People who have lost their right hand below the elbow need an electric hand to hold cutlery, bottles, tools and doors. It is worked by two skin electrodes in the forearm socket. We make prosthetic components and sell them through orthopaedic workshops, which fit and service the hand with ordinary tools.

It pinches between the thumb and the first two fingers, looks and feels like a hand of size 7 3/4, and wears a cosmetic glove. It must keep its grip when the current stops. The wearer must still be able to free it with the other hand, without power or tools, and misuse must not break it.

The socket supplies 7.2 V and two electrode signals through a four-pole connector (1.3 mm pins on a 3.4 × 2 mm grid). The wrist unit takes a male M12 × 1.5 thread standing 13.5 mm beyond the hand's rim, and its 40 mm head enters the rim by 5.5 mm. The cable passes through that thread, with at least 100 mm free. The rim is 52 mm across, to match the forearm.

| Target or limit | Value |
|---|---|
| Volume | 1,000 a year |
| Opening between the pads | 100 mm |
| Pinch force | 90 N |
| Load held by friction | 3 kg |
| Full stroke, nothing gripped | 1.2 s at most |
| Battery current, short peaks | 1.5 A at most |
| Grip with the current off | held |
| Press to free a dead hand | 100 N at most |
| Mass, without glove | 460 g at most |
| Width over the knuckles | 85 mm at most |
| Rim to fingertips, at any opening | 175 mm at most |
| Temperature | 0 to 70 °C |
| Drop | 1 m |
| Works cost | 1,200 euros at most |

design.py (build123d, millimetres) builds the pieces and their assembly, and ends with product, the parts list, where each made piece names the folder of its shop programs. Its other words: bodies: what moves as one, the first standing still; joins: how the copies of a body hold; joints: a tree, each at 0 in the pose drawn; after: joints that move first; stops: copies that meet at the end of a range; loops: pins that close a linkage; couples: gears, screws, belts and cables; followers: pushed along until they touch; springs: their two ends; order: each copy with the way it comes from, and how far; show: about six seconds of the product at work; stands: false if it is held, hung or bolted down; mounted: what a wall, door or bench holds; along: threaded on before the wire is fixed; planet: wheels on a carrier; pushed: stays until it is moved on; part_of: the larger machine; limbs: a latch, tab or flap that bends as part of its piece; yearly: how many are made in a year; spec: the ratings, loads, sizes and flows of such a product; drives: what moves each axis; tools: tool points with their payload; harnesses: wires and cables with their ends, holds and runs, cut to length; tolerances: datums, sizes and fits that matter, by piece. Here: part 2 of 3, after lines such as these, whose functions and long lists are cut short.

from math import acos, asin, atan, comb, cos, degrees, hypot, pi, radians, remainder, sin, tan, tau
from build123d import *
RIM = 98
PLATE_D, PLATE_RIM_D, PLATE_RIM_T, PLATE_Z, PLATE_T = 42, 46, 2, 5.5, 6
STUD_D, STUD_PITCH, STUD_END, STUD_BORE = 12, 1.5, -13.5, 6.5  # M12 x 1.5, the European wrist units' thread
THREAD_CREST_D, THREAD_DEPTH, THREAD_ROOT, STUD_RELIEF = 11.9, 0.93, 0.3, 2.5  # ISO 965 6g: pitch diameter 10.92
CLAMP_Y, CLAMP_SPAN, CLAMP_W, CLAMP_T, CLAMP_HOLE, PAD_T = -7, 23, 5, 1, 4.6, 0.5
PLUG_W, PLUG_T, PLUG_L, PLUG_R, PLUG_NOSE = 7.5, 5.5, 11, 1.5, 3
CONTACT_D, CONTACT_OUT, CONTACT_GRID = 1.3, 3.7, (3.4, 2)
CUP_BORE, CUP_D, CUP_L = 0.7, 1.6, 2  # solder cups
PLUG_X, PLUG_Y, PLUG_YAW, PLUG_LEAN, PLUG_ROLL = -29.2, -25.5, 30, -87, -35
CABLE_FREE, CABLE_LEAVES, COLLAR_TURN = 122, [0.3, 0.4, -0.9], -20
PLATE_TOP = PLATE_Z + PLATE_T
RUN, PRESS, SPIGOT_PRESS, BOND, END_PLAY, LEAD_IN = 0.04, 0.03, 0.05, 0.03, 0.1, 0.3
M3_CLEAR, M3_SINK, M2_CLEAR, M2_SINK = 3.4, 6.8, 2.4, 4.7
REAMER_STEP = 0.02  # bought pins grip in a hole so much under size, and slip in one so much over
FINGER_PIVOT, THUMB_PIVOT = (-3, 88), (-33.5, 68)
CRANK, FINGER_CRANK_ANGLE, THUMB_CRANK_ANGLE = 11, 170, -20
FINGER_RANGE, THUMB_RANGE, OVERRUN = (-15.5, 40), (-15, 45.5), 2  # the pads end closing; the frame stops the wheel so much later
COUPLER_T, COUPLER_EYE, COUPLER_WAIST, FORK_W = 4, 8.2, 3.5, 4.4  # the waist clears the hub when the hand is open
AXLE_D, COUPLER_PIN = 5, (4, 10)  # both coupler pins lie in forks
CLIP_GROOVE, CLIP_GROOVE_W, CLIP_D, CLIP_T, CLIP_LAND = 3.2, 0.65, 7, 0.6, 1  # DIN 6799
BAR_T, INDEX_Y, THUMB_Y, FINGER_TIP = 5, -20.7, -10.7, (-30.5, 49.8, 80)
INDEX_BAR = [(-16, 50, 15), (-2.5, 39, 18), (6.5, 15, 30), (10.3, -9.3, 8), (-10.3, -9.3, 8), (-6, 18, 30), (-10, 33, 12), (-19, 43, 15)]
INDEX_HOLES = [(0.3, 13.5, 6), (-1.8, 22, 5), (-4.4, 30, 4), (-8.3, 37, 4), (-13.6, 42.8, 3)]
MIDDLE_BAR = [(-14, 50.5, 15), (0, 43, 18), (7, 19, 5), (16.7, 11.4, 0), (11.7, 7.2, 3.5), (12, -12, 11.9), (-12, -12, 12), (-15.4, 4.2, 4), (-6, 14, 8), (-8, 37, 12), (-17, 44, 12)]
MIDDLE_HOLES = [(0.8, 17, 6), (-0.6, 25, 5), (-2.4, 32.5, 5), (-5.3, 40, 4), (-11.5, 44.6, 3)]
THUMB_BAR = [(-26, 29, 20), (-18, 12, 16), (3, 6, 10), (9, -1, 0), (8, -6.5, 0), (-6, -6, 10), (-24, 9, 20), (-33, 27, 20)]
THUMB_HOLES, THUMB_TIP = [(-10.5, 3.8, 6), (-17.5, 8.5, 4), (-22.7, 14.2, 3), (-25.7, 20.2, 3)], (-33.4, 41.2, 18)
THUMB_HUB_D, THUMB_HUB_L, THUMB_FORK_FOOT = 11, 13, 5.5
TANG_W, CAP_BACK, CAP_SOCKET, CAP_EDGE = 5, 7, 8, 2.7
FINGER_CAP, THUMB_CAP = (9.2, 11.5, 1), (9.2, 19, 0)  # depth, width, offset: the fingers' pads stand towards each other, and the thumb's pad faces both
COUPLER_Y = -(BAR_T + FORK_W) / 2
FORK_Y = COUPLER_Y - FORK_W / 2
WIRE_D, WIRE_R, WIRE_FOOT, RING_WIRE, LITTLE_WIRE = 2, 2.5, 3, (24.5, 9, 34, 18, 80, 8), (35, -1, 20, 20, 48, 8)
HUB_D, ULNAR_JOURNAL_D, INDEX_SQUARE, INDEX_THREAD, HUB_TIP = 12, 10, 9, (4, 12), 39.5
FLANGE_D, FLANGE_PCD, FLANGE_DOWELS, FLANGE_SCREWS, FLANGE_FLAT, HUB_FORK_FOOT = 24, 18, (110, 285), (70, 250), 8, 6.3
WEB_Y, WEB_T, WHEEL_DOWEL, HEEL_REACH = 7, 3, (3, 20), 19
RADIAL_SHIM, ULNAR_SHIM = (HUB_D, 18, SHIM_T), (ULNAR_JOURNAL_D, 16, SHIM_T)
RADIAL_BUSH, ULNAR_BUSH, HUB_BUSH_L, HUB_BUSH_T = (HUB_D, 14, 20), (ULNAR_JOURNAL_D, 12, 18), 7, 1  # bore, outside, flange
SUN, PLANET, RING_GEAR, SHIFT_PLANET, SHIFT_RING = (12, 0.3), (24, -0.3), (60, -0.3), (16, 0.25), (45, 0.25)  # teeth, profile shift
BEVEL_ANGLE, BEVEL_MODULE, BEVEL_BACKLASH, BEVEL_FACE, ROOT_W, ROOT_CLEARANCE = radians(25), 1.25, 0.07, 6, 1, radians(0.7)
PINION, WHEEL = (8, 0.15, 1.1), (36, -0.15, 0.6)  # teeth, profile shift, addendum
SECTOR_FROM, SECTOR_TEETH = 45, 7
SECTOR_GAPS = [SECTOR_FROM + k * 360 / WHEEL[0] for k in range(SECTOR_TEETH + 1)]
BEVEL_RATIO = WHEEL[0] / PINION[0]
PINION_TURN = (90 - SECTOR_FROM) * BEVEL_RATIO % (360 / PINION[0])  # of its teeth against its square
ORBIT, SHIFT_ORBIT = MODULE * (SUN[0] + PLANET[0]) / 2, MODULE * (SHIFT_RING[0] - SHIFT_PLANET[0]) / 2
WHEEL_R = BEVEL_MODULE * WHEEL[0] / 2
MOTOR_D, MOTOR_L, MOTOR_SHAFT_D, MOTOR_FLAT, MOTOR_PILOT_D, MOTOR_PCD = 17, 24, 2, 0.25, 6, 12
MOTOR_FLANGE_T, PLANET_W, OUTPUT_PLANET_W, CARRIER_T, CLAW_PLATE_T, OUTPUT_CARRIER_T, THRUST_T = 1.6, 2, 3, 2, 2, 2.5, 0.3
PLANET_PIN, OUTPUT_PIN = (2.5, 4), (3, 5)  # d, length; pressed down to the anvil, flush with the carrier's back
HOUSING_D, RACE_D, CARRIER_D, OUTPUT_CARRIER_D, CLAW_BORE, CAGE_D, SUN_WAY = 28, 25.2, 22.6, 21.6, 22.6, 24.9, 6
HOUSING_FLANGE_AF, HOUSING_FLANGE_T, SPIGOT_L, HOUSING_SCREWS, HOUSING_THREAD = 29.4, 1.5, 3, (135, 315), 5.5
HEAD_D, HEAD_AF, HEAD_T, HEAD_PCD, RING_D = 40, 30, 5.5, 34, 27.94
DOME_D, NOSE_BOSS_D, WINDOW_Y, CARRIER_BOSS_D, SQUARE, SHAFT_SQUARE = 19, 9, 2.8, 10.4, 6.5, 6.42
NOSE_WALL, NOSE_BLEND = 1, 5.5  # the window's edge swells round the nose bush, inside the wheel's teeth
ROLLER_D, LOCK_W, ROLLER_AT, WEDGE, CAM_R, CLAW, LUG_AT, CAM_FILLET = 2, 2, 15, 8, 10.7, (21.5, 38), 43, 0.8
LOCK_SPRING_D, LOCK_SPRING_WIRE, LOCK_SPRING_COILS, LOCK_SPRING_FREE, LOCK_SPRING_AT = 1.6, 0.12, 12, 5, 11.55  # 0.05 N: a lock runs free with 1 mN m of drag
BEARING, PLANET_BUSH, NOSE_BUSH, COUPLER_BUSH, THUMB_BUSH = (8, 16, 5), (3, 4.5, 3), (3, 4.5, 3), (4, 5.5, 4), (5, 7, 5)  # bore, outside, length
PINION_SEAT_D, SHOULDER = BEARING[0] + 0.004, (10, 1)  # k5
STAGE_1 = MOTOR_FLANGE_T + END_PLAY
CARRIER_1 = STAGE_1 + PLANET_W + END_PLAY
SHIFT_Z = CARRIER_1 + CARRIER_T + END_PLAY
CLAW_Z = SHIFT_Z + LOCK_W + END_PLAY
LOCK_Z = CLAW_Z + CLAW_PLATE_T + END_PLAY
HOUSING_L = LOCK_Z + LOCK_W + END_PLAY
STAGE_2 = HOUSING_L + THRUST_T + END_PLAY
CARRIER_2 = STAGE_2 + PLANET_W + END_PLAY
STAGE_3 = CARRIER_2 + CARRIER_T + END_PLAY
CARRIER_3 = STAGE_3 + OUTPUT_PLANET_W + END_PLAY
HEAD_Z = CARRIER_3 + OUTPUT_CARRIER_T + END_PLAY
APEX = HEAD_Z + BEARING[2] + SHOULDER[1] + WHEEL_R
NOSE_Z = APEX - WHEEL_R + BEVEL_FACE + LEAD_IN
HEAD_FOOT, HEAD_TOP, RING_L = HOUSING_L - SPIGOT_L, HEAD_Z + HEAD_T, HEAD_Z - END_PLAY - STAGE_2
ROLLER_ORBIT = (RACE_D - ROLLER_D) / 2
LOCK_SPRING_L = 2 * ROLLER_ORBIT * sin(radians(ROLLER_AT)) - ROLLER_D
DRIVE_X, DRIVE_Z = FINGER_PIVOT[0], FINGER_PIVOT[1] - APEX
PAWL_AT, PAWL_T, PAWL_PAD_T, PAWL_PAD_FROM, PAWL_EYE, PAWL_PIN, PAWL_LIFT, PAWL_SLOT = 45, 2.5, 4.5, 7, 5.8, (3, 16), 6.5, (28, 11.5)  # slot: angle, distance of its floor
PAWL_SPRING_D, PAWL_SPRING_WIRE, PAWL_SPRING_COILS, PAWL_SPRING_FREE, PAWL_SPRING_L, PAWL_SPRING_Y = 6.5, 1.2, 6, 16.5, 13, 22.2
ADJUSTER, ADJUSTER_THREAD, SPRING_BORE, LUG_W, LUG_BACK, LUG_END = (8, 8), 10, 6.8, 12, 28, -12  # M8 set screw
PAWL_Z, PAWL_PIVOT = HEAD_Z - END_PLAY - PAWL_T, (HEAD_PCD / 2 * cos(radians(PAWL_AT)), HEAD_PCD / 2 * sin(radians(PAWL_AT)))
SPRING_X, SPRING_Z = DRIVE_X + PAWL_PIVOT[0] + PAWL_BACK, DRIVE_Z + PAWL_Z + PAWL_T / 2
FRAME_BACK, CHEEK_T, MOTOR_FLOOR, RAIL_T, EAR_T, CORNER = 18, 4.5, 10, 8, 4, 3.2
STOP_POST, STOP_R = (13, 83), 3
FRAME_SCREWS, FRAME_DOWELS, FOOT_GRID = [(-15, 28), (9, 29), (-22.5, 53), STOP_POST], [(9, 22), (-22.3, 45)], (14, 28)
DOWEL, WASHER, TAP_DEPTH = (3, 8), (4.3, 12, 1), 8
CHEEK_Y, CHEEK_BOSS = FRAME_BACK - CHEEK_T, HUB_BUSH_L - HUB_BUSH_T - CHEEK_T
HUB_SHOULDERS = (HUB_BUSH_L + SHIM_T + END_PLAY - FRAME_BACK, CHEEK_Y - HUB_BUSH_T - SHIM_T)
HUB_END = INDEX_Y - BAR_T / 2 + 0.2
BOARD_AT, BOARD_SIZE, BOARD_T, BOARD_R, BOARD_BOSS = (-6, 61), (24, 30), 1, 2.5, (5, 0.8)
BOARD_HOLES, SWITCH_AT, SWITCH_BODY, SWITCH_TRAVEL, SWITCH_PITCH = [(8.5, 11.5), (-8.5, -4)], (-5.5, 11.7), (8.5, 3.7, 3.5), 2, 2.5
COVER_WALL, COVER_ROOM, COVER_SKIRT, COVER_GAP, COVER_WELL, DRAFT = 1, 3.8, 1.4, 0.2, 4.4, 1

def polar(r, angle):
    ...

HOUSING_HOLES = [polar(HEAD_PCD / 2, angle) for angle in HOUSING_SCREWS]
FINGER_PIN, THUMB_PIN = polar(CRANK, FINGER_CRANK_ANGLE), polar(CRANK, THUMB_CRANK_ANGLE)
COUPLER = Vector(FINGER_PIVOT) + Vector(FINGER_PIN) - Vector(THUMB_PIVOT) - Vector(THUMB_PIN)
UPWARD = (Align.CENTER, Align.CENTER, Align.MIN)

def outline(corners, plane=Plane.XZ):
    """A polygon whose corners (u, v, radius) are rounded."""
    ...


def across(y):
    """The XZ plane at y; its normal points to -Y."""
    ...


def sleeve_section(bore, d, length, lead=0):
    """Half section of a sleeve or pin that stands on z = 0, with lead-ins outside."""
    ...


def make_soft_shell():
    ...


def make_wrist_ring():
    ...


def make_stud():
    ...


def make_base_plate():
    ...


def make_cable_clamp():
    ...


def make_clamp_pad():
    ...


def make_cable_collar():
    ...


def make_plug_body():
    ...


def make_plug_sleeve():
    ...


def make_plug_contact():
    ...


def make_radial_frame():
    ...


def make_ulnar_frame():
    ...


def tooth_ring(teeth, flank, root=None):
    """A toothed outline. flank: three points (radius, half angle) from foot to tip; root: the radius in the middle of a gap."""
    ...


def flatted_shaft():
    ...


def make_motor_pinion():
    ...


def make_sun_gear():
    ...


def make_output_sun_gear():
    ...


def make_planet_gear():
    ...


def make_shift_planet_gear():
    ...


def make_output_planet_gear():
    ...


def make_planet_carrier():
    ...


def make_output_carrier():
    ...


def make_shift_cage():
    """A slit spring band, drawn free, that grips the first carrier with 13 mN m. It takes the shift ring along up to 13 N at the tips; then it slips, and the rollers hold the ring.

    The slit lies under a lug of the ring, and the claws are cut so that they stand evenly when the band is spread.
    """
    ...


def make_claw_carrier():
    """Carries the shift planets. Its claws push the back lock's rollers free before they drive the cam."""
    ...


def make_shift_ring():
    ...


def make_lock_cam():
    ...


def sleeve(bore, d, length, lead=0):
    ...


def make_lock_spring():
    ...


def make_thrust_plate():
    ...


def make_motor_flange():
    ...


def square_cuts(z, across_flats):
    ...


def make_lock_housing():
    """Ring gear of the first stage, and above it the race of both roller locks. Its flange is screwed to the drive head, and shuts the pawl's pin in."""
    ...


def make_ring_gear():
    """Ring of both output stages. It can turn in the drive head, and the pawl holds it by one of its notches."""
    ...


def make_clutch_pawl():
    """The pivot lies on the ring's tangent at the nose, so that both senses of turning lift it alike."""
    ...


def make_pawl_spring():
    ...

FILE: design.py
def head_section():
    seat, bore, r, top = (BEARING[1] + BOND) / 2, HOUSING_D / 2, HEAD_D / 2, NOSE_Z + NOSE_BUSH[2]
    return outline([(bore + LEAD_IN, HEAD_FOOT), (r, HEAD_FOOT), (r, HEAD_TOP), (DOME_D / 2, HEAD_TOP), (DOME_D / 2, NOSE_Z + 1), (NOSE_BOSS_D / 2, top), (NOSE_BUSH[1] / 2, top),
                    (NOSE_BUSH[1] / 2, NOSE_Z), (seat - 1, NOSE_Z), (seat - 1, HEAD_Z + BEARING[2]), (seat, HEAD_Z + BEARING[2]), (seat, HEAD_Z + LEAD_IN), (seat + LEAD_IN, HEAD_Z),
                    (bore, HEAD_Z), (bore, HEAD_FOOT + LEAD_IN)])


def head_window():
    """What is cut from the dome to let the wheel in."""
    with BuildSketch(Plane.XY.offset(HEAD_TOP), mode=Mode.PRIVATE) as window:
        with Locations((0, WINDOW_Y + DOME_D / 2)):
            Rectangle(HEAD_D, DOME_D)
        Circle(NOSE_BUSH[1] / 2 + NOSE_WALL, mode=Mode.SUBTRACT)
        fillet(window.vertices().sort_by_distance((0, 0, 0))[:2], NOSE_BLEND)
    return window.sketch


def make_drive_head():
    """Houses the ring gear and carries the bevel pinion at both ends; the wheel enters through the window, and the flats lead all forces into the frame."""
    with BuildPart() as head:
        revolve(head_section())
        extrude(square_cuts(0, HEAD_AF), HEAD_TOP, mode=Mode.SUBTRACT)
        extrude(head_window(), DOME_D, mode=Mode.SUBTRACT)
        with Locations(Rot(0, 0, PAWL_SLOT[0]) * Pos(PAWL_SLOT[1] + HEAD_D / 2, 0, PAWL_Z + PAWL_T / 2)):
            Box(HEAD_D, HEAD_D, PAWL_T + 2 * END_PLAY, mode=Mode.SUBTRACT)
        with Locations((0, 0, HEAD_FOOT)):
            with Locations(PAWL_PIVOT):
                Hole((PAWL_PIN[0] + END_PLAY / 2) / 2, PAWL_PIN[1] + 0.7)
            with Locations(*HOUSING_HOLES):
                Hole(1, HOUSING_THREAD)
    return head.part


def bevel_cones(gear, mate):
    """Pitch, base and tip cone of a straight bevel gear, as half angles."""
    pitch = atan(gear[0] / mate[0])
    return pitch, asin(sin(pitch) * cos(BEVEL_ANGLE)), pitch + atan(2 * gear[2] / hypot(gear[0], mate[0]))


def bevel_half_tooth(gear, mate, cone):
    """Half the angle that a spherical involute tooth spans on that cone."""
    pitch, base, _ = bevel_cones(gear, mate)

    def involute(angle):
        return acos(min(cos(angle) / cos(base), 1)) / sin(base) - acos(min(tan(base) / tan(angle), 1))

    return (pi / 2 + 2 * gear[1] * tan(BEVEL_ANGLE) - BEVEL_BACKLASH / BEVEL_MODULE) / gear[0] + involute(pitch) - involute(cone)


def pinion_section(depth):
    """The pinion's teeth so far below the apex, with fully round roots."""
    _, base, tip = bevel_cones(PINION, WHEEL)
    flank = [(depth * tan(cone), bevel_half_tooth(PINION, WHEEL, cone)) for cone in (base, 0.6 * base + 0.4 * tip, tip)]
    gap = pi / PINION[0] - flank[0][1]
    return Pos(0, 0, -depth) * tooth_ring(PINION[0], flank, flank[0][0] * (1 - sin(gap)) / cos(gap))


def pinion_shaft():
    """Half section of the pinion's shaft, about the apex: square, bearing seat, nose."""
    r, nose, end, shoulder, top = PINION_SEAT_D / 2, (NOSE_BUSH[0] - RUN) / 2, CARRIER_3 + END_PLAY - APEX, HEAD_Z + BEARING[2] - APEX, NOSE_Z + NOSE_BUSH[2] - APEX
    return [(0, end), (r - LEAD_IN, end), (r, end + LEAD_IN), (r, shoulder), (nose, shoulder), (nose, top - LEAD_IN), (nose - LEAD_IN, top), (0, top)]


def make_bevel_pinion():
    with BuildPart() as pinion:
        loft([pinion_section(WHEEL_R + SHOULDER[1]), pinion_section(WHEEL_R - BEVEL_FACE)], ruled=True)
        revolve(Pos(0, 0, -WHEEL_R - SHOULDER[1]) * sleeve_section(SHOULDER[0], DOME_D, SHOULDER[1]), mode=Mode.SUBTRACT)  # the teeth run out in the bearing's shoulder
        revolve(outline(pinion_shaft()))
        extrude(Rot(0, 0, -PINION_TURN) * square_cuts(HEAD_Z - APEX, SHAFT_SQUARE), -OUTPUT_CARRIER_T, mode=Mode.SUBTRACT)
    return pinion.part


# ======== Finger group and thumb


def wheel_flank(reach, count):
    """Points (y, z) from root to tip on a flank of the wheel's gap, so far along +X from the apex."""
    deep, high = pi / 2 - bevel_cones(PINION, WHEEL)[2] + ROOT_CLEARANCE / 3, bevel_cones(WHEEL, PINION)[2] + radians(0.3)
    cones = [deep + (high - deep) * k / (count - 1) for k in range(count)]
    halves = [pi / WHEEL[0] - bevel_half_tooth(WHEEL, PINION, cone) for cone in cones]
    return [(reach * tan(half), reach / cos(half) / tan(cone)) for cone, half in zip(cones, halves)]


def wheel_gap(reach):
    right = wheel_flank(reach, 3)
    left = [(-y, z) for y, z in right]
    with BuildSketch(Plane.YZ.offset(reach), mode=Mode.PRIVATE) as gap:
        with BuildLine():
            ThreePointArc(*right)
            Line(right[-1], left[-1])
            ThreePointArc(*left)
            Line(left[0], right[0])
        make_face()
    return gap.sketch


def wheel_root(reach):
    """The round-bottomed groove at the foot of a gap, which clears the pinion's tips."""
    with BuildSketch(Plane.YZ.offset(reach), mode=Mode.PRIVATE) as root:
        with Locations((0, reach * tan(bevel_cones(PINION, WHEEL)[2] + ROOT_CLEARANCE) - ROOT_W)):
            SlotOverall(2 * ROOT_W, ROOT_W, rotation=90)
    return root.sketch


def wheel_outline():
    """Sector, flange, and the heel that meets the stop post's underside if the pads are overrun."""
    post = FINGER_PIVOT[1] - STOP_POST[1] + STOP_R
    heel = [Vector(x, post).rotate(Axis.Z, OVERRUN - FINGER_RANGE[0]) for x in (0, HEEL_REACH)]
    with BuildSketch(Plane.XY.offset(WEB_Y + WEB_T), mode=Mode.PRIVATE) as plan:
        Polygon((0, 0), *heel, polar(WHEEL_R, SECTOR_GAPS[0]), polar(2 * WHEEL_R, SECTOR_GAPS[0]), polar(2 * WHEEL_R, SECTOR_GAPS[-1]), align=None)
        Circle(WHEEL_R, mode=Mode.INTERSECT)
        Circle(FLANGE_D / 2)
        fillet([v for v in plan.vertices() if abs(hypot(v.X, v.Y) - FLANGE_D / 2) < 0.01 and v.Y > 1], CORNER)
    return plan.sketch


def heel_relief():
    """Where the rim is taken off the heel, up to the first gap."""
    return outline([(0, 0), (2 * WHEEL_R, 0), polar(2 * WHEEL_R, SECTOR_FROM)], Plane.XY)


def flange_places(angles, sense=1):
    return [polar(FLANGE_PCD / 2, sense * angle) for angle in angles]


def make_bevel_wheel():
    """A sector of the wheel, dowelled to the fingers; the origin is the apex."""
    toe, slope, back = WHEEL_R - BEVEL_FACE, 1 / tan(bevel_cones(WHEEL, PINION)[2]), WEB_Y + WEB_T
    with BuildPart() as wheel:
        revolve(outline([(HUB_D / 2, WEB_Y), (toe, WEB_Y), (toe, toe * slope), (WHEEL_R + 1, (WHEEL_R + 1) * slope), (WHEEL_R + 1, back), (HUB_D / 2, back)]))
        extrude(wheel_outline(), -back, mode=Mode.INTERSECT)
        extrude(heel_relief(), WEB_Y, mode=Mode.SUBTRACT)
        for section in (wheel_gap, wheel_root):
            gap = loft([section(toe - 0.5), section(WHEEL_R + 0.1)], ruled=True, mode=Mode.PRIVATE)
            for angle in SECTOR_GAPS:
                add(gap, rotation=(0, 0, angle), mode=Mode.SUBTRACT)
        for angles, d in ((FLANGE_DOWELS, WHEEL_DOWEL[0] + REAMER_STEP), (FLANGE_SCREWS, M3_CLEAR)):
            with Locations(*flange_places(angles, -1)):
                Hole(d / 2)
    return wheel.part


def crank_outline(d, angle):
    """A round that tapers to the eye of a crank pin."""
    side = degrees(acos((d - COUPLER_EYE) / 2 / CRANK))
    pin = Vector(polar(CRANK, angle))
    with BuildSketch(mode=Mode.PRIVATE) as crank:
        Circle(d / 2)
        Polygon(polar(d / 2, angle - side), *(pin + polar(COUPLER_EYE / 2, angle + k * side) for k in (-1, 1)), polar(d / 2, angle + side), align=None)
        with Locations(pin):
            Circle(COUPLER_EYE / 2)
    return crank.sketch


def hub_section():
    seat, journal, crank, (near, far) = (HUB_D - RUN) / 2, (ULNAR_JOURNAL_D - RUN) / 2, CRANK + COUPLER_EYE / 2 + 0.4, HUB_SHOULDERS
    return outline([(0, HUB_END), (INDEX_SQUARE / 2 - LEAD_IN, HUB_END), (seat, HUB_END + 1), (seat, near), (crank - 1.6, near), (crank, near + 3), (crank, -BAR_T / 2), (seat, -BAR_T / 2),
                    (seat, far - LEAD_IN), (seat - LEAD_IN, far), (journal, far), (journal, HUB_TIP - 0.8), (journal - 0.8, HUB_TIP), (0, HUB_TIP)])


def wire_place(wire):
    """Where a hairpin crosses the hub's axis, from the finger pivot."""
    return Pos(0, wire[0]) * Rot(wire[1], 0, 0)


def wire_holes():
    """The mouths of the four holes for the hairpins' legs, in the hub's own coordinates."""
    return [Rot(90, 0, 0) * wire_place(wire) * Pos(0, side * WIRE_R, ULNAR_JOURNAL_D / 2 + 1) for wire in (RING_WIRE, LITTLE_WIRE) for side in (-1, 1)]


def make_finger_hub():
    """Its crank and the middle bar form the fork for the coupler; its ends carry the index bar and the two hairpins."""
    with BuildPart() as hub:
        revolve(hub_section())
        with BuildSketch(Plane.XY.offset(HUB_SHOULDERS[0])):
            Circle(FLANGE_D)
            add(crank_outline(FLANGE_D, -FINGER_CRANK_ANGLE), mode=Mode.SUBTRACT)
            with Locations((FLANGE_FLAT + FLANGE_D / 2, 0)):
                Rectangle(FLANGE_D, FLANGE_D)
        extrude(amount=-HUB_SHOULDERS[0], mode=Mode.SUBTRACT)
        with Locations((-HUB_FORK_FOOT - FLANGE_D / 2, 0, FORK_Y)):
            Box(FLANGE_D, FLANGE_D, FORK_W, align=UPWARD, mode=Mode.SUBTRACT)
        extrude(square_cuts(INDEX_Y + BAR_T / 2, INDEX_SQUARE + PRESS), -BAR_T, mode=Mode.SUBTRACT)
        with Locations((0, 0, HUB_END)):
            Hole(INDEX_THREAD[0] / 2, INDEX_THREAD[1])
        for places, d in ((flange_places(FLANGE_DOWELS, -1), WHEEL_DOWEL[0] - REAMER_STEP), (flange_places(FLANGE_SCREWS, -1), 3),
                          ([polar(CRANK, -FINGER_CRANK_ANGLE)], COUPLER_PIN[0] + REAMER_STEP)):
            with Locations(*places):
                Hole(d / 2)
        with Locations(*wire_holes()):
            Hole((WIRE_D + END_PLAY) / 2, ULNAR_JOURNAL_D / 2 + 1 + WIRE_FOOT)
    return hub.part


def digit_bar(corners, holes, tip):
    """A drilled bar that ends in the tang for its cap."""
    along, side = Vector(polar(1, 90 + tip[2])), Vector(polar(TANG_W / 2, tip[2]))
    neck, end = (Vector(tip[:2]) + along * reach for reach in (-CAP_BACK - 1, CAP_SOCKET - CAP_BACK))
    tang = [(p.X, p.Y, radius) for p, radius in ((neck - side, 5), (end - side, 1), (end + side, 1), (neck + side, 5))]
    with BuildPart(mode=Mode.PRIVATE) as bar:
        extrude(outline(corners + tang), BAR_T / 2, both=True)
        for x, z, d in holes:
            with Locations(Plane.XZ), Locations((x, z)):
                Hole(d / 2)
    return bar.part


def make_index_finger_bar():
    with BuildPart() as bar:
        add(digit_bar(INDEX_BAR, INDEX_HOLES, FINGER_TIP))
        Box(INDEX_SQUARE, BAR_T, INDEX_SQUARE, mode=Mode.SUBTRACT)
    return bar.part


def make_middle_finger_bar():
    """Its horn lands flat on the stop post when the hand is open."""
    with BuildPart() as bar:
        add(digit_bar(MIDDLE_BAR, MIDDLE_HOLES, FINGER_TIP))
        with BuildSketch(across(-BAR_T / 2)):  # boss that carries the wheel
            Circle(FLANGE_D / 2)
            Rectangle(2 * FLANGE_FLAT, 2 * FLANGE_D, mode=Mode.INTERSECT)
        extrude(amount=-BAR_T / 2 - WEB_Y)
        for d, places in ((HUB_D, [(0, 0)]), (WHEEL_DOWEL[0] + REAMER_STEP, flange_places(FLANGE_DOWELS)), (M3_CLEAR, flange_places(FLANGE_SCREWS))):
            with Locations(Plane.XZ), Locations(*places):
                Hole(d / 2)
        with Locations(across(COUPLER_Y)), Locations(FINGER_PIN):
            Hole((COUPLER_PIN[0] + REAMER_STEP) / 2, COUPLER_PIN[1] / 2 + 0.6)
    return bar.part


def make_thumb_bar():
    with BuildPart() as bar:
        add(digit_bar(THUMB_BAR, THUMB_HOLES, THUMB_TIP))
        extrude(across(-BAR_T / 2) * crank_outline(THUMB_HUB_D, THUMB_CRANK_ANGLE), -THUMB_HUB_L)
        with Locations(Rot(0, -THUMB_CRANK_ANGLE, 0) * Pos(THUMB_FORK_FOOT + CRANK, COUPLER_Y - THUMB_Y)):  # fork for the coupler
            Box(2 * CRANK, FORK_W, 2 * CRANK, mode=Mode.SUBTRACT)
        with Locations(across(THUMB_HUB_L - BAR_T / 2)):
            Hole(THUMB_BUSH[1] / 2)
            with Locations(THUMB_PIN):
                Hole((COUPLER_PIN[0] + REAMER_STEP) / 2, COUPLER_PIN[1] + 0.7)
    return bar.part


def make_coupler():
    with BuildPart() as link:
        with BuildSketch() as plan:
            Rectangle(COUPLER.length, COUPLER_WAIST)
            with GridLocations(COUPLER.length, 0, 2, 1):
                Circle(COUPLER_EYE / 2)
            fillet([v for v in plan.vertices() if abs(v.Y) > 1], CORNER)
        extrude(amount=COUPLER_T)
        with GridLocations(COUPLER.length, 0, 2, 1):
            Hole(COUPLER_BUSH[1] / 2)
    return link.part


def clip_end(d, z, way):
    """The end of a pin from z on: groove for an E-clip, land and lead-in."""
    r, groove = (d - RUN) / 2, CLIP_GROOVE_W
    return [(u, z + way * v) for u, v in ((r, 0), (CLIP_GROOVE / 2, 0), (CLIP_GROOVE / 2, groove), (r, groove), (r, groove + CLIP_LAND - LEAD_IN), (r - LEAD_IN, groove + CLIP_LAND), (0, groove + CLIP_LAND))]


def axle_section():
    return outline(clip_end(AXLE_D, -FRAME_BACK - END_PLAY, -1)[::-1] + clip_end(AXLE_D, EAR_T + END_PLAY, 1))


def make_thumb_axle():
    with BuildPart() as axle:
        revolve(axle_section())
    return axle.part


def cap_socket():
    """A little smaller than the tang that it grips."""
    with BuildSketch(Plane.XY.offset(-CAP_BACK), mode=Mode.PRIVATE) as socket:
        Rectangle(TANG_W - 0.1, BAR_T - 0.1)
    return socket.sketch


def tip_cap(depth, width, offset):
    """A pad that is round along the digit and flat across it."""
    r = depth / 2
    with BuildPart() as cap:
        with BuildSketch(across(offset)):
            with BuildLine():
                Polyline((-r, 0), (-r, -CAP_BACK), (r, -CAP_BACK), (r, 0))
                CenterArc((0, 0), r, 0, 180)
            make_face()
        extrude(amount=width / 2, both=True)
        fillet([edge for edge in cap.edges() if abs(edge.center().Y) > 1 and edge.center().Z > 1 - CAP_BACK], CAP_EDGE)
        extrude(cap_socket(), CAP_SOCKET, mode=Mode.SUBTRACT)
    return cap.part


def make_finger_cap():
    return tip_cap(*FINGER_CAP)


def make_thumb_cap():
    return tip_cap(*THUMB_CAP)


def wire_bends(wire):
    """Feed, turn, bend and radius of a hairpin's three bends."""
    _, _, stem, radius, curl, tip = wire
    return [(stem, 0, curl, radius), (tip, -90, 180, WIRE_R), (tip, 90, curl, radius)]


def hairpin(wire):
    at, heading, toward = Vector(0, -WIRE_R, -WIRE_FOOT), Vector(0, 0, 1), Vector(-1, 0, 0)
    with BuildPart() as piece:
        with BuildSketch(Plane(at)):
            Circle(WIRE_D / 2)
        with BuildLine():
            for feed, turn, bend, radius in wire_bends(wire):
                at = Line(at, at + heading * feed) @ 1
                toward = toward.rotate(Axis((0, 0, 0), heading), turn)
                about = Axis((0, 0, 0), heading.cross(toward))
                at = ThreePointArc(*(at + (toward - toward.rotate(about, bend * k / 2)) * radius for k in range(3))) @ 1
                heading, toward = heading.rotate(about, bend), toward.rotate(about, bend)
            Line(at, at + heading * wire[2])
        sweep()
    return piece.part


def make_ring_finger_wire():
    return hairpin(RING_WIRE)


def make_little_finger_wire():
    return hairpin(LITTLE_WIRE)


# ======== Board and cover


def make_control_board():
    with BuildPart() as board:
        with BuildSketch():
            RectangleRounded(*BOARD_SIZE, BOARD_R)
            with Locations(*BOARD_HOLES):
                Circle(1.1, mode=Mode.SUBTRACT)
            with Locations(SWITCH_AT), GridLocations(SWITCH_PITCH, 0, 3, 1):
                Circle(0.45, mode=Mode.SUBTRACT)
        extrude(amount=BOARD_T)
    return board.part


def cover_body(wall):
    """The cover's outside, or with no wall the room under it; z = 0 is the board's upper face."""
    with BuildPart(mode=Mode.PRIVATE) as body:
        with BuildSketch(Plane.XY.offset(-COVER_SKIRT)):
            RectangleRounded(*(size + 2 * (COVER_GAP + wall) for size in BOARD_SIZE), BOARD_R + COVER_GAP + wall)
        extrude(amount=COVER_SKIRT + COVER_ROOM + wall, taper=DRAFT)
        fillet(body.edges().group_by(Axis.Z)[-1], 0.5 + wall)
    return body.part


def make_board_cover():
    top = COVER_ROOM + COVER_WALL
    with BuildPart() as cover:
        add(cover_body(COVER_WALL))
        add(cover_body(0), mode=Mode.SUBTRACT)
        with Locations(*BOARD_HOLES):  # wells that clamp the board
            Cone(COVER_WELL / 2 + 0.8, COVER_WELL / 2 + 0.95, top, align=UPWARD)
            Hole(M2_CLEAR / 2)
            with Locations((0, 0, COVER_WALL)):
                Cone(COVER_WELL / 2, COVER_WELL / 2 + 0.1, COVER_ROOM, align=UPWARD, mode=Mode.SUBTRACT)
        with BuildSketch(Plane.XY.offset(COVER_ROOM)), Locations(SWITCH_AT):
            RectangleRounded(SWITCH_TRAVEL + 3.2, 2.6, 0.5)
        extrude(amount=COVER_WALL, mode=Mode.SUBTRACT)
        half = BOARD_SIZE[0] / 2 - BOARD_R  # mouth for both plugs
        extrude(outline([(-half, -COVER_SKIRT), (half, -COVER_SKIRT), (half - 0.4, top), (0.4 - half, top)], across(1 - BOARD_SIZE[1] / 2)), 3, dir=(0, -1, 0), mode=Mode.SUBTRACT)
    return cover.part


# ======== Bought parts


def make_motor():
    with BuildPart() as motor:
        with Locations((0, 0, -MOTOR_L)):
            Cylinder(MOTOR_D / 2, MOTOR_L, align=UPWARD)
        chamfer(motor.edges().filter_by(GeomType.CIRCLE), LEAD_IN)
        Cylinder((MOTOR_PILOT_D - RUN) / 2, 1, align=UPWARD)
        Hole((MOTOR_SHAFT_D + RUN) / 2, MOTOR_L - 2)
        with PolarLocations(MOTOR_PCD / 2, 2):
            Hole(1, 3.2)
    return motor.part


def make_motor_shaft():
    with BuildPart() as shaft:
        with BuildSketch(Plane.XY.offset(STAGE_1)):  # the end of the flat is the pinion's stop
            Circle(MOTOR_SHAFT_D / 2)
        extrude(amount=2 + END_PLAY - MOTOR_L - STAGE_1)
        extrude(flatted_shaft(), STAGE_1 + PLANET_W)
    return shaft.part


def make_hub_bush(bore, d, flange):
    t, end = HUB_BUSH_T, HUB_BUSH_T - HUB_BUSH_L
    with BuildPart() as bush:
        revolve(outline([(bore / 2, t), (bore / 2, end), (d / 2 - 0.2, end), (d / 2, end + 0.6), (d / 2, 0), (flange / 2, 0), (flange / 2, t)]))
    return bush.part


def make_set_screw(d, length):
    with BuildPart() as screw:
        revolve(Pos(0, 0, -length) * sleeve_section(0, d, length, 0.1 * d))
        with BuildSketch():
            RegularPolygon(d / 4, 6, major_radius=False)
        extrude(amount=-0.4 * d, mode=Mode.SUBTRACT)
    return screw.part


def make_e_clip():
    with BuildPart() as clip:
        with BuildSketch():
            Circle(CLIP_D / 2)
            Circle(CLIP_GROOVE / 2, mode=Mode.SUBTRACT)
            Polygon((0, -1.2), (CLIP_D, -1.8), (CLIP_D, 1.8), (0, 1.2), align=None, mode=Mode.SUBTRACT)
        extrude(amount=CLIP_T)
    return clip.part


def make_screw(head, d, length):
    r = d / 2
    heads = {"button": [(r, 0), (0.95 * d, 0), (0.95 * d, 0.1 * d), (0.6 * d, 0.55 * d, 0.4 * d), (0, 0.55 * d)],
             "countersunk": [(r, -0.62 * d), (1.12 * d, 0), (0, 0)], "cap": [(r, 0), (0.95 * d, 0), (0.95 * d, d, 0.1 * d), (0, d)]}
    with BuildPart() as screw:
        revolve(outline([(0, -length), (0.8 * r, -length), (r, 0.1 * d - length), *heads[head]]))
        with BuildSketch(Plane.XY.offset(heads[head][-1][1])):
            RegularPolygon(d / 3, 6, major_radius=False)
        extrude(amount=-0.4 * d, mode=Mode.SUBTRACT)
    return screw.part


def make_slide_switch_body():
    with BuildPart() as body:
        Box(*SWITCH_BODY, align=UPWARD)
        with Locations((0, 0, SWITCH_BODY[2])):
            Box(2.2 + SWITCH_TRAVEL, 1.7, 2, mode=Mode.SUBTRACT)
        with Locations((0, 0, -1.2)), GridLocations(SWITCH_PITCH, 0, 3, 1):
            Box(0.6, 0.4, 4)
    return body.part


def make_slide_switch_lever():
    with BuildPart() as lever, Locations((-SWITCH_TRAVEL / 2, 0, SWITCH_BODY[2] - 0.95)):
        Box(2, 1.5, 4.95, align=UPWARD)
    return lever.part


# ======== Places
HAND = Pos(0, 0, RIM)
TO_ULNAR, TO_RADIAL, DOWN = Rot(-90, 0, 0), Rot(90, 0, 0), Rot(180, 0, 0)  # where a piece's +Z points
DRIVE = HAND * Pos(DRIVE_X, 0, DRIVE_Z)
KNUCKLE, THUMB_ROOT = (HAND * Pos(x, 0, z) for x, z in (FINGER_PIVOT, THUMB_PIVOT))
BOARD = HAND * Pos(BOARD_AT[0], -FRAME_BACK - BOARD_BOSS[1], BOARD_AT[1]) * TO_RADIAL
SWITCH = BOARD * Pos(*SWITCH_AT, BOARD_T)
PLUG_TURN = Rot(0, 0, PLUG_YAW) * Rot(0, PLUG_LEAN, PLUG_ROLL)
PLUG = Pos(PLUG_X, PLUG_Y, (PLUG_W / 2 - PLUG_R) * cos(radians(PLUG_ROLL)) - (PLUG_T / 2 - PLUG_R) * sin(radians(PLUG_ROLL)) + PLUG_R) * PLUG_TURN
CONTACT_ENDS = PLUG * Pos(0, 0, PLUG_L - PLUG_NOSE - CUP_L)
PAWL_ROOT, SPRING_SEAT = DRIVE * Pos(*PAWL_PIVOT, PAWL_Z), HAND * Pos(SPRING_X, PAWL_SPRING_Y, SPRING_Z) * Rot(0, -90, 0)
STAGES = (STAGE_1, STAGE_2)
LOCKS = (SHIFT_Z, LOCK_Z)


def beside(place, y=0):
    return Pos(place[0], y, place[1])


def level(z):
    return DRIVE * Pos(0, 0, z)


def three(radius, z, start=0):
    return [level(z) * Rot(0, 0, start + 120 * k) * Pos(radius, 0, 0) for k in range(3)]


def on_tip(tip, y):
    return beside(tip, y) * Rot(0, -tip[2], 0)


def grid(sizes):
    return [Pos(i * sizes[0] / 2, j * sizes[1] / 2) for j in (-1, 1) for i in (-1, 1)]


if __name__ == "__main__":
    sun, planet, shift_planet, output_planet, carrier = make_sun_gear(), make_planet_gear(), make_shift_planet_gear(), make_output_planet_gear(), make_planet_carrier()
    planet_pin, output_pin, dowel, roller = sleeve(0, *PLANET_PIN, 0.15), sleeve(0, *OUTPUT_PIN, 0.2), sleeve(0, *DOWEL, LEAD_IN), sleeve(0, ROLLER_D, LOCK_W, 0.1)
    lock_spring, finger_cap, contact = make_lock_spring(), make_finger_cap(), make_plug_contact()
    coupler_pin, wheel_dowel, thumb_bush, clip = sleeve(0, *COUPLER_PIN, LEAD_IN), sleeve(0, *WHEEL_DOWEL, LEAD_IN), sleeve(*THUMB_BUSH, 0.2), make_e_clip()
    planet_bush, coupler_bush = (sleeve(bore + RUN, d, length, 0.2) for bore, d, length in (PLANET_BUSH, COUPLER_BUSH))
    wheel_screw, frame_screw, plate_screw = make_screw("button", 3, 20), make_screw("button", 3, 25), make_screw("countersunk", 3, 12)
    motor_screw, clamp_screw, cover_screw = make_screw("countersunk", 2, 4), make_screw("cap", 2, 4), make_screw("cap", 2, 5)
    finger_crank, thumb_crank = KNUCKLE * beside(FINGER_PIN), THUMB_ROOT * beside(THUMB_PIN)
    assembly = Compound(children=[
        HAND * make_soft_shell(),  # Soft shell-1
        HAND * make_wrist_ring(),  # Wrist ring-1
        HAND * make_stud(),  # Stud-1
        HAND * Pos(0, 0, STUD_END) * Rot(0, 0, COLLAR_TURN) * make_cable_collar(),  # Cable collar-1
        HAND * Pos(0, 0, PLATE_Z) * make_base_plate(),  # Base plate-1
        *[HAND * Pos(0, 0, PLATE_Z) * place * DOWN * plate_screw for place in grid(FOOT_GRID)],  # Plate screw
        HAND * Pos(0, CLAMP_Y, PLATE_TOP) * make_cable_clamp(),  # Cable clamp-1
        HAND * Pos(0, CLAMP_Y, PLATE_TOP - PAD_T) * make_clamp_pad(),  # Clamp pad-1
        *[HAND * Pos(side * CLAMP_SPAN / 2, CLAMP_Y, PLATE_TOP + CLAMP_T) * clamp_screw for side in (-1, 1)],  # Clamp screw
        PLUG * make_plug_body(),  # Plug body-1
        PLUG * make_plug_sleeve(),  # Plug sleeve-1
        *[CONTACT_ENDS * place * contact for place in grid(CONTACT_GRID)],  # Plug contact
        HAND * make_radial_frame(),  # Radial frame-1
        HAND * make_ulnar_frame(),  # Ulnar frame-1
        *[HAND * beside(place, -DOWEL[1] / 2) * TO_ULNAR * dowel for place in FRAME_DOWELS],  # Dowel
        *[HAND * beside(place, -FRAME_BACK) * TO_RADIAL * frame_screw for place in FRAME_SCREWS],  # Frame screw
        KNUCKLE * Pos(0, CHEEK_BOSS - CHEEK_Y) * TO_ULNAR * make_hub_bush(*RADIAL_BUSH),  # Radial hub bush-1

        KNUCKLE * Pos(0, CHEEK_Y) * TO_RADIAL * make_hub_bush(*ULNAR_BUSH),  # Ulnar hub bush-1
        DRIVE * make_motor(),  # Motor-1
        DRIVE * make_motor_shaft(),  # Motor shaft-1
        DRIVE * make_motor_flange(),  # Motor flange-1
        *[level(MOTOR_FLANGE_T - END_PLAY) * Pos(side * MOTOR_PCD / 2, 0) * motor_screw for side in (-1, 1)],  # Motor screw
        level(STAGE_1) * make_motor_pinion(),  # Motor pinion-1
        DRIVE * make_lock_housing(),  # Lock housing-1
        *[place * Rot(0, 0, 180 / PLANET[0]) * planet for z in STAGES for place in three(ORBIT, z)],  # Planet gear
        *[place * planet_pin for z in STAGES for place in three(ORBIT, z + END_PLAY)],  # Planet pin
        *[level(z) * carrier for z in (CARRIER_1, CARRIER_2)],  # Planet carrier
        *[level(z) * sun for z in (CARRIER_1, LOCK_Z)],  # Sun gear
        level(CARRIER_2) * make_output_sun_gear(),  # Output sun gear-1
        level(CARRIER_1) * make_shift_cage(),  # Shift cage-1
        level(SHIFT_Z) * make_shift_ring(),  # Shift ring-1
        *[place * Rot(0, 0, 180 / SHIFT_PLANET[0]) * shift_planet for place in three(SHIFT_ORBIT, SHIFT_Z)],  # Shift planet gear
        *[place * planet_pin for place in three(SHIFT_ORBIT, CLAW_Z + CLAW_PLATE_T - PLANET_PIN[1])],  # Planet pin
        level(CLAW_Z) * make_claw_carrier(),  # Claw carrier-1
        level(LOCK_Z) * make_lock_cam(),  # Lock cam-1
        *[place * roller for z in LOCKS for side in (-1, 1) for place in three(ROLLER_ORBIT, z, side * ROLLER_AT)],  # Lock roller
        *[place * Pos(0, -LOCK_SPRING_L / 2) * TO_ULNAR * lock_spring for z in LOCKS for place in three(LOCK_SPRING_AT, z + LOCK_W / 2)],  # Lock spring
        level(HOUSING_L) * make_thrust_plate(),  # Thrust plate-1
        level(STAGE_2) * make_ring_gear(),  # Ring gear-1
        *[place * Rot(0, 0, 180 / PLANET[0]) * output_planet for place in three(ORBIT, STAGE_3)],  # Output planet gear
        *[place * planet_bush for place in three(ORBIT, STAGE_3)],  # Planet bush
        *[place * output_pin for place in three(ORBIT, CARRIER_3 + OUTPUT_CARRIER_T - LEAD_IN - OUTPUT_PIN[1])],  # Output pin
        level(CARRIER_3) * make_output_carrier(),  # Output carrier-1
        DRIVE * make_drive_head(),  # Drive head-1
        *[level(HEAD_FOOT - HOUSING_FLANGE_T) * Pos(*place) * DOWN * cover_screw for place in HOUSING_HOLES],  # Housing screw
        PAWL_ROOT * make_clutch_pawl(),  # Clutch pawl-1
        level(HEAD_FOOT) * Pos(*PAWL_PIVOT) * sleeve(0, *PAWL_PIN, LEAD_IN),  # Pawl pin-1
        SPRING_SEAT * make_pawl_spring(),  # Pawl spring-1
        SPRING_SEAT * Pos(0, 0, PAWL_SPRING_L + ADJUSTER[1]) * make_set_screw(*ADJUSTER),  # Clutch screw-1
        level(HEAD_Z) * sleeve(BEARING[0], 10.6, BEARING[2]),  # Bearing inner ring-1
        level(HEAD_Z) * sleeve(10.7, *BEARING[1:], 0.2),  # Bearing outer ring-1
        level(NOSE_Z) * sleeve(*NOSE_BUSH, 0.2),  # Nose bush-1
        level(APEX) * Rot(0, 0, PINION_TURN) * make_bevel_pinion(),  # Bevel pinion-1
        KNUCKLE * TO_ULNAR * make_bevel_wheel(),  # Bevel wheel-1
        KNUCKLE * TO_ULNAR * make_finger_hub(),  # Finger hub-1
        KNUCKLE * Pos(0, HUB_SHOULDERS[0]) * TO_RADIAL * sleeve(*RADIAL_SHIM),  # Radial shim-1
        KNUCKLE * Pos(0, HUB_SHOULDERS[1]) * TO_ULNAR * sleeve(*ULNAR_SHIM),  # Ulnar shim-1
        KNUCKLE * make_middle_finger_bar(),  # Middle finger bar-1
        KNUCKLE * Pos(0, INDEX_Y) * make_index_finger_bar(),  # Index finger bar-1
        *[KNUCKLE * beside(place, HUB_SHOULDERS[0]) * TO_ULNAR * wheel_dowel for place in flange_places(FLANGE_DOWELS)],  # Wheel dowel
        *[KNUCKLE * beside(place, WEB_Y + WEB_T) * TO_ULNAR * wheel_screw for place in flange_places(FLANGE_SCREWS)],  # Wheel screw
        KNUCKLE * Pos(0, INDEX_Y - BAR_T / 2) * TO_RADIAL * sleeve(*WASHER),  # Washer-1
        KNUCKLE * Pos(0, INDEX_Y - BAR_T / 2 - WASHER[2]) * TO_RADIAL * make_screw("button", INDEX_THREAD[0], 10),  # Bar screw-1
        KNUCKLE * wire_place(RING_WIRE) * make_ring_finger_wire(),  # Ring finger wire-1
        KNUCKLE * wire_place(LITTLE_WIRE) * make_little_finger_wire(),  # Little finger wire-1
        *[KNUCKLE * on_tip(FINGER_TIP, y) * Rot(0, 0, turn) * finger_cap for y, turn in ((INDEX_Y, 0), (0, 180))],  # Finger cap
        THUMB_ROOT * Pos(0, THUMB_Y) * make_thumb_bar(),  # Thumb bar-1
        THUMB_ROOT * on_tip(THUMB_TIP, THUMB_Y) * make_thumb_cap(),  # Thumb cap-1
        *[THUMB_ROOT * Pos(0, THUMB_Y - BAR_T / 2 + y) * TO_ULNAR * thumb_bush for y in (0, THUMB_HUB_L - THUMB_BUSH[2])],  # Thumb bush
        THUMB_ROOT * TO_ULNAR * make_thumb_axle(),  # Thumb axle-1
        THUMB_ROOT * beside(THUMB_PIN, COUPLER_Y + COUPLER_T / 2) * TO_RADIAL * Pos(COUPLER / 2) * Rot(0, 0, degrees(atan(COUPLER.Y / COUPLER.X))) * make_coupler(),  # Coupler-1
        *[place * Pos(0, COUPLER_Y - COUPLER_T / 2) * TO_ULNAR * coupler_bush for place in (finger_crank, thumb_crank)],  # Coupler bush
        finger_crank * Pos(0, COUPLER_Y - COUPLER_PIN[1] / 2) * TO_ULNAR * coupler_pin,  # Coupler pin-1
        thumb_crank * Pos(0, THUMB_Y - BAR_T / 2 + THUMB_HUB_L - END_PLAY) * TO_RADIAL * coupler_pin,  # Coupler pin-2
        *[THUMB_ROOT * Pos(0, y) * TO_ULNAR * clip for y in (-FRAME_BACK - END_PLAY - CLIP_T, EAR_T + END_PLAY)],  # E-clip
        BOARD * make_control_board(),  # Control board-1
        SWITCH * make_slide_switch_body(),  # Slide switch body-1
        SWITCH * make_slide_switch_lever(),  # Slide switch lever-1
        BOARD * Pos(0, 0, BOARD_T) * make_board_cover(),  # Board cover-1
        *[BOARD * Pos(*place, BOARD_T + COVER_WALL) * cover_screw for place in BOARD_HOLES],  # Cover screw
    ])


def point(place, *offset):
    return [round(v, 4) for v in (place * Pos(*offset or (0, 0, 0))).position]


def copies(name, first, last):
    return [f"{name}-{k}" for k in range(first, last + 1)]


def made(material, finish, *names, **more):
    return {name: {"folder": name.lower().replace(" ", "_"), "material": material, "finish": finish, **more} for name in names}


def put(way, travel, *names):
    return {"put": list(names), "from": way, "travel": travel}


def group(name, first, *steps):
    return {"group": name, "steps": [{"put": first}, *steps]}


def hinge(name, on, at, axis, **more):
    return {"name": name, "type": "hinge", "on": on, "moves": name, "at": at, "axis": axis, **more}


ABOVE, BELOW, RADIAL, ULNAR, PALMAR, DORSAL = [0, 0, 1], [0, 0, -1], [0, -1, 0], [0, 1, 0], [-1, 0, 0], [1, 0, 0]
PLUG_BACK, PLUG_ACROSS = point(PLUG_TURN, 0, 0, -1), point(PLUG_TURN, 1, 0, 0)
MOTOR = "coreless DC motor 17 x 24, shaft 2 with flat, 7.2 V, 3.7 W, 10300 rpm, stall 13.8 mNm"
SLIDE_SWITCH = "slide switch SPDT, 8.5 x 3.7, 2 mm travel, lever 4"
# Each stage: carrier's body, level, planets, sun and ring, the planets' orbit, and the teeth of planet and ring
TRAIN = [("first carrier", STAGE_1, copies("Planet gear", 1, 3), "Motor pinion-1", "Lock housing-1", ORBIT, PLANET[0], RING_GEAR[0]),
         ("claw carrier", SHIFT_Z, copies("Shift planet gear", 1, 3), "Sun gear-1", "Shift ring-1", SHIFT_ORBIT, SHIFT_PLANET[0], SHIFT_RING[0]),
         ("second carrier", STAGE_2, copies("Planet gear", 4, 6), "Sun gear-2", "Ring gear-1", ORBIT, PLANET[0], RING_GEAR[0]),
         ("pinion shaft", STAGE_3, copies("Output planet gear", 1, 3), "Output sun gear-1", "Ring gear-1", ORBIT, PLANET[0], RING_GEAR[0])]
PLANETS = [(f"planet {n + 1}{'abc'[k]}", on, place, gears[k], ring, -ring_teeth / teeth)
           for n, (on, z, gears, _, ring, orbit, teeth, ring_teeth) in enumerate(TRAIN) for k, place in enumerate(three(orbit, z + 1))]

product = {
    "name": "Myoelectric prosthetic hand",
    "yearly": 1000,
    "part_of": "forearm prosthesis",
    "stands": False,
    "mounted": ["Stud-1"],
    "pieces": {
        **made("silicone", "#b59d78 rubber", "Soft shell"),
        **made("PA6", "#bba480 glossy plastic", "Wrist ring"),
        **made("phosphor bronze", "#b0714a bronze", "Stud",
               threads=[{"male": True, "d": STUD_D, "pitch": STUD_PITCH, "from": [0, 0, STUD_END], "to": [0, 0, PLATE_Z - STUD_RELIEF]}]),
        **made("TPU", "#a9a494 plastic", "Cable collar"),
        **made("PA6", "#9c947e plastic", "Plug body"),
        **made("TPU", "#bfb9aa plastic", "Plug sleeve"),
        **made("phosphor bronze", "gold", "Plug contact"),
        **made("aluminium 6061-T6", "#9a7c48 anodised aluminium", "Base plate"),
        **made("aluminium 7075-T6", "#c9b68c anodised aluminium", "Radial frame", "Ulnar frame"),
        **made("aluminium 7075-T6", "aluminium", "Index finger bar", "Middle finger bar", "Thumb bar", "Motor flange"),
        **made("case-hardening steel 16MnCr5", "steel", "Sun gear", "Output sun gear", "Output planet gear", "Lock housing", "Lock cam", "Shift ring", "Ring gear", "Clutch pawl"),
        **made("case-hardening steel 16MnCr5", "blackened steel", "Bevel pinion", "Bevel wheel"),
        **made("alloy steel 42CrMo4", "steel", "Motor pinion", "Planet carrier", "Claw carrier", "Output carrier", "Thumb axle"),
        **made("aluminium 7075-T6", "#55524a anodised aluminium", "Finger hub", "Drive head"),
        **made("phosphor bronze", "bronze", "Planet gear", "Shift planet gear"),
        **made("phosphor bronze", "bronze", "Shift cage", flexible=True),
        **made("stainless steel 304", "stainless steel", "Coupler", "Cable clamp"),
        **made("spring steel", "steel", "Thrust plate", "Lock spring", "Pawl spring"),
        **made("stainless spring steel 301", "stainless steel", "Ring finger wire", "Little finger wire"),
        **made("rubber NBR", "#d9d2c0 rubber", "Finger cap", "Thumb cap"),
        **made("rubber NBR", "black rubber", "Clamp pad"),
        **made("FR4", "green plastic", "Control board"),
        **made("ABS", "#e6e2d6 plastic", "Board cover"),
        "Motor": {"bought": MOTOR, "material": "steel", "finish": "nickel", "grams": 26.5,
                  "threads": [{"male": False, "d": 2, "pitch": 0.4, "from": [side * MOTOR_PCD / 2, 0, 0], "to": [side * MOTOR_PCD / 2, 0, -3.2]} for side in (-1, 1)]},
        "Motor shaft": {"bought": MOTOR, "material": "steel", "finish": "steel", "grams": 0.5},
        "Bearing inner ring": {"bought": "BEARING 688"},
        "Bearing outer ring": {"bought": "BEARING 688"},
        **{name: {"bought": "wrapped composite bush {} x {} x {}".format(*size), "material": "steel with bronze and PTFE lining", "finish": "tin-plated steel", "grams": grams}
           for name, size, grams in (("Planet bush", PLANET_BUSH, 0.25), ("Nose bush", NOSE_BUSH, 0.2), ("Coupler bush", COUPLER_BUSH, 0.33), ("Thumb bush", THUMB_BUSH, 0.7))},
        **{name: {"bought": f"flanged composite bush {bore} x {d} x {HUB_BUSH_L}, flange {flange}", "material": "steel with bronze and PTFE lining", "finish": "tin-plated steel", "grams": grams}
           for name, (bore, d, flange), grams in (("Radial hub bush", RADIAL_BUSH, 3.2), ("Ulnar hub bush", ULNAR_BUSH, 2.7))},
        "Lock roller": {"bought": "cylindrical bearing roller 2 x 2, hardened and ground", "material": "bearing steel 100Cr6", "finish": "steel", "grams": 0.05},
        "Planet pin": {"bought": "cylindrical bearing roller 2.5 x 4, hardened and ground", "material": "bearing steel 100Cr6", "finish": "steel", "grams": 0.15},
        "Output pin": {"bought": "cylindrical bearing roller 3 x 5, hardened and ground", "material": "bearing steel 100Cr6", "finish": "steel", "grams": 0.27},
        **{name: {"bought": "hardened dowel pin {} m6 x {}, steel, ISO 8734".format(*size), "material": "hardened steel", "finish": "steel", "grams": grams}
           for name, size, grams in (("Dowel", DOWEL, 0.44), ("Wheel dowel", WHEEL_DOWEL, 1.1), ("Pawl pin", PAWL_PIN, 0.88), ("Coupler pin", COUPLER_PIN, 0.98))},
        **{name: {"bought": "shim ring {} x {} x {}, steel, DIN 988".format(*size), "material": "steel", "finish": "steel", "grams": 0.3}
           for name, size in (("Radial shim", RADIAL_SHIM), ("Ulnar shim", ULNAR_SHIM))},
        "Washer": {"bought": "large washer ISO 7093 M4, 4.3 x 12 x 1", "material": "stainless steel", "finish": "stainless steel", "grams": 0.77},
        "E-clip": {"bought": "DIN6799 3.2"},
        "Plate screw": {"bought": "ISO10642 M3x12 thread lock", "finish": "yellow zinc steel"},
        "Frame screw": {"bought": "ISO7380 M3x25 thread lock"},
        "Bar screw": {"bought": "ISO7380 M4x10 thread lock"},
        "Wheel screw": {"bought": "ISO7380 M3x20 thread lock"},
        "Clutch screw": {"bought": "ISO4026 M8x8 nylon patch"},
        "Housing screw": {"bought": "ISO4762 M2x5 nylon patch"},
        "Motor screw": {"bought": "ISO10642 M2x4 thread lock"},
        "Clamp screw": {"bought": "ISO4762 M2x4 thread lock"},
        "Cover screw": {"bought": "ISO4762 M2x5 nylon patch"},
        "Slide switch body": {"bought": SLIDE_SWITCH, "material": "zinc steel", "finish": "zinc steel", "grams": 0.3},
        "Slide switch lever": {"bought": SLIDE_SWITCH, "material": "pom", "finish": "black plastic", "grams": 0.04},
    },
    "bodies": {
        "frame": ["Base plate-1", "Shift ring-1", "Shift cage-1", "Ring gear-1"],
        "fingers": ["Finger hub-1", "Bevel wheel-1", "Radial shim-1", "Ulnar shim-1", "Middle finger bar-1", "Index finger bar-1", *copies("Wheel dowel", 1, 2), *copies("Wheel screw", 1, 2),
                    "Bar screw-1", "Washer-1", "Ring finger wire-1", "Little finger wire-1", *copies("Finger cap", 1, 2), "Coupler pin-1"],
        "thumb": ["Thumb bar-1", "Thumb cap-1", *copies("Thumb bush", 1, 2), "Coupler pin-2"],
        "coupler": ["Coupler-1", *copies("Coupler bush", 1, 2)],
        "pinion shaft": ["Bevel pinion-1", "Bearing inner ring-1", "Output carrier-1", *copies("Output pin", 1, 3)],
        "second carrier": ["Planet carrier-2", "Output sun gear-1", *copies("Planet pin", 4, 6)],
        "lock cam": ["Lock cam-1", "Sun gear-2", *copies("Lock roller", 7, 12), *copies("Lock spring", 4, 6)],
        "claw carrier": ["Claw carrier-1", *copies("Planet pin", 7, 9)],
        "first carrier": ["Planet carrier-1", *copies("Planet pin", 1, 3), "Sun gear-1"],
        "rotor": ["Motor shaft-1", "Motor pinion-1"],
        **{name: [gear, f"Planet bush-{gear[-1]}"] if on == "pinion shaft" else [gear] for name, on, _, gear, *_ in PLANETS},
        "pawl": ["Clutch pawl-1"],
        "switch": ["Slide switch lever-1"],
    },
    "joins": [
        ["Soft shell-1", "Base plate-1", "snap"], ["Wrist ring-1", "Soft shell-1", "snap"], ["Stud-1", "Base plate-1", "glue"], ["Cable collar-1", "Stud-1", "glue"],
        ["Clamp pad-1", "Cable clamp-1", "glue"], ["Plug sleeve-1", "Plug body-1", "glue"], *[[name, "Plug body-1", "glue"] for name in copies("Plug contact", 1, 4)],
        ["Radial hub bush-1", "Radial frame-1", "press"], *[[name, "Ulnar frame-1", "press"] for name in ("Ulnar hub bush-1", "Dowel-1", "Dowel-2")],
        ["Motor pinion-1", "Motor shaft-1", "glue"], ["Motor flange-1", "Lock housing-1", "press"],
        ["Bearing outer ring-1", "Drive head-1", "glue"], ["Nose bush-1", "Drive head-1", "press"], ["Bearing inner ring-1", "Bevel pinion-1", "press"],
        *[[f"Planet pin-{3 * n + k}", plate, "press"] for n, plate in enumerate(("Planet carrier-1", "Planet carrier-2", "Claw carrier-1")) for k in (1, 2, 3)],
        *[[name, "Output carrier-1", "press"] for name in copies("Output pin", 1, 3)], ["Output carrier-1", "Bevel pinion-1", "glue"],
        ["Sun gear-1", "Planet carrier-1", "glue"], ["Sun gear-2", "Lock cam-1", "glue"], ["Output sun gear-1", "Planet carrier-2", "glue"],
        *[[name, "Finger hub-1", "press"] for name in (*copies("Wheel dowel", 1, 2), "Index finger bar-1")],
        *[[name, "Finger hub-1", "glue"] for name in ("Coupler pin-1", "Ring finger wire-1", "Little finger wire-1")],
        ["Coupler pin-2", "Thumb bar-1", "glue"], *[[name, "Thumb bar-1", "press"] for name in ("Thumb bush-1", "Thumb bush-2", "Thumb cap-1")],
        *[[f"Planet bush-{k}", f"Output planet gear-{k}", "press"] for k in (1, 2, 3)], *[[name, "Coupler-1", "press"] for name in copies("Coupler bush", 1, 2)],
        ["Finger cap-1", "Index finger bar-1", "press"], ["Finger cap-2", "Middle finger bar-1", "press"], ["Slide switch body-1", "Control board-1", "solder"],
    ],
    "joints": [
        hinge("fingers", "frame", point(KNUCKLE), ULNAR, range=FINGER_RANGE),
        hinge("thumb", "frame", point(THUMB_ROOT, 0, THUMB_Y, 0), RADIAL),
        hinge("coupler", "fingers", point(KNUCKLE * beside(FINGER_PIN, COUPLER_Y)), ULNAR),
        *[hinge(name, "frame", point(level(z)), ABOVE)
          for name, z in (("pinion shaft", HEAD_Z), ("second carrier", CARRIER_2), ("lock cam", LOCK_Z), ("claw carrier", CLAW_Z), ("first carrier", CARRIER_1), ("rotor", 0))],
        *[hinge(name, on, point(place), ABOVE) for name, on, place, *_ in PLANETS],
        hinge("pawl", "frame", point(PAWL_ROOT, 0, 0, PAWL_T / 2), ABOVE, range=[0, PAWL_LIFT]),
        {"name": "switch", "type": "slide", "on": "frame", "moves": "switch", "at": point(SWITCH, 0, 0, SWITCH_BODY[2]), "axis": [1, 0, 0], "range": [0, SWITCH_TRAVEL]},
    ],
    "loops": [{"between": ["coupler", "thumb"], "at": point(THUMB_ROOT * beside(THUMB_PIN, COUPLER_Y)), "axis": ULNAR}],
    "stops": [{"joint": "fingers", "at": FINGER_RANGE[1], "between": ["Middle finger bar-1", "Ulnar frame-1"]},
              {"joint": "fingers", "at": FINGER_RANGE[0] - OVERRUN, "between": ["Bevel wheel-1", "Ulnar frame-1"]},
              {"joint": "pawl", "at": 0, "between": ["Clutch pawl-1", "Ring gear-1"]}, {"joint": "pawl", "at": PAWL_LIFT, "between": ["Clutch pawl-1", "Ulnar frame-1"]}],
    "springs": [{"copy": "Pawl spring-1", "from": ["frame", point(SPRING_SEAT, 0, 0, PAWL_SPRING_L)], "to": ["pawl", point(SPRING_SEAT)]}],
    "couples": [
        {"follows": "pinion shaft", "drive": "fingers", "ratio": BEVEL_RATIO, "between": ["Bevel pinion-1", "Bevel wheel-1"]},
        *[{"follows": follows, "drive": on, "ratio": 1 + ring_teeth / SUN[0], "between": [sun_gear, gears[0]], "planet": True}
          for follows, (on, _, gears, sun_gear, *_, ring_teeth) in zip(("second carrier", "lock cam", "first carrier", "rotor"), TRAIN[::-1])],
        {"follows": "claw carrier", "drive": "lock cam", "ratio": 1, "between": ["Claw carrier-1", "Lock cam-1"], "planet": True},
        *[{"follows": name, "drive": on, "ratio": ratio, "between": [gear, ring], "planet": True} for name, on, _, gear, ring, ratio in PLANETS],
    ],
    "limbs": [
        {"name": "thumb stall", "of": "Soft shell-1", "box": [[-90, -40, THUMB_PIVOT[1] - 4], [THUMB_PIVOT[0] - 2, 20, 123]], "at": point(THUMB_ROOT), "axis": RADIAL, "range": THUMB_RANGE},
        {"name": "finger stalls", "of": "Soft shell-1", "box": [[-50, -40, FINGER_PIVOT[1] + 4], [30, 50, 160]], "at": point(KNUCKLE), "axis": ULNAR, "range": FINGER_RANGE},
    ],
    "followers": [{"joint": "thumb stall", "between": ["thumb stall", "Thumb cap-1"], "pushed": True},
                  {"joint": "finger stalls", "between": ["finger stalls", "Finger cap-1"], "pushed": True}],
    "drives": [{"joint": "fingers", "by": ["Motor-1", "Motor shaft-1"], "rated": 4, "peak": 11.1, "speed": 51, "brake": True}],
    "tools": [{"on": "Finger cap-1", "at": point(KNUCKLE * on_tip(FINGER_TIP, INDEX_Y)), "payload_kg": 3}],
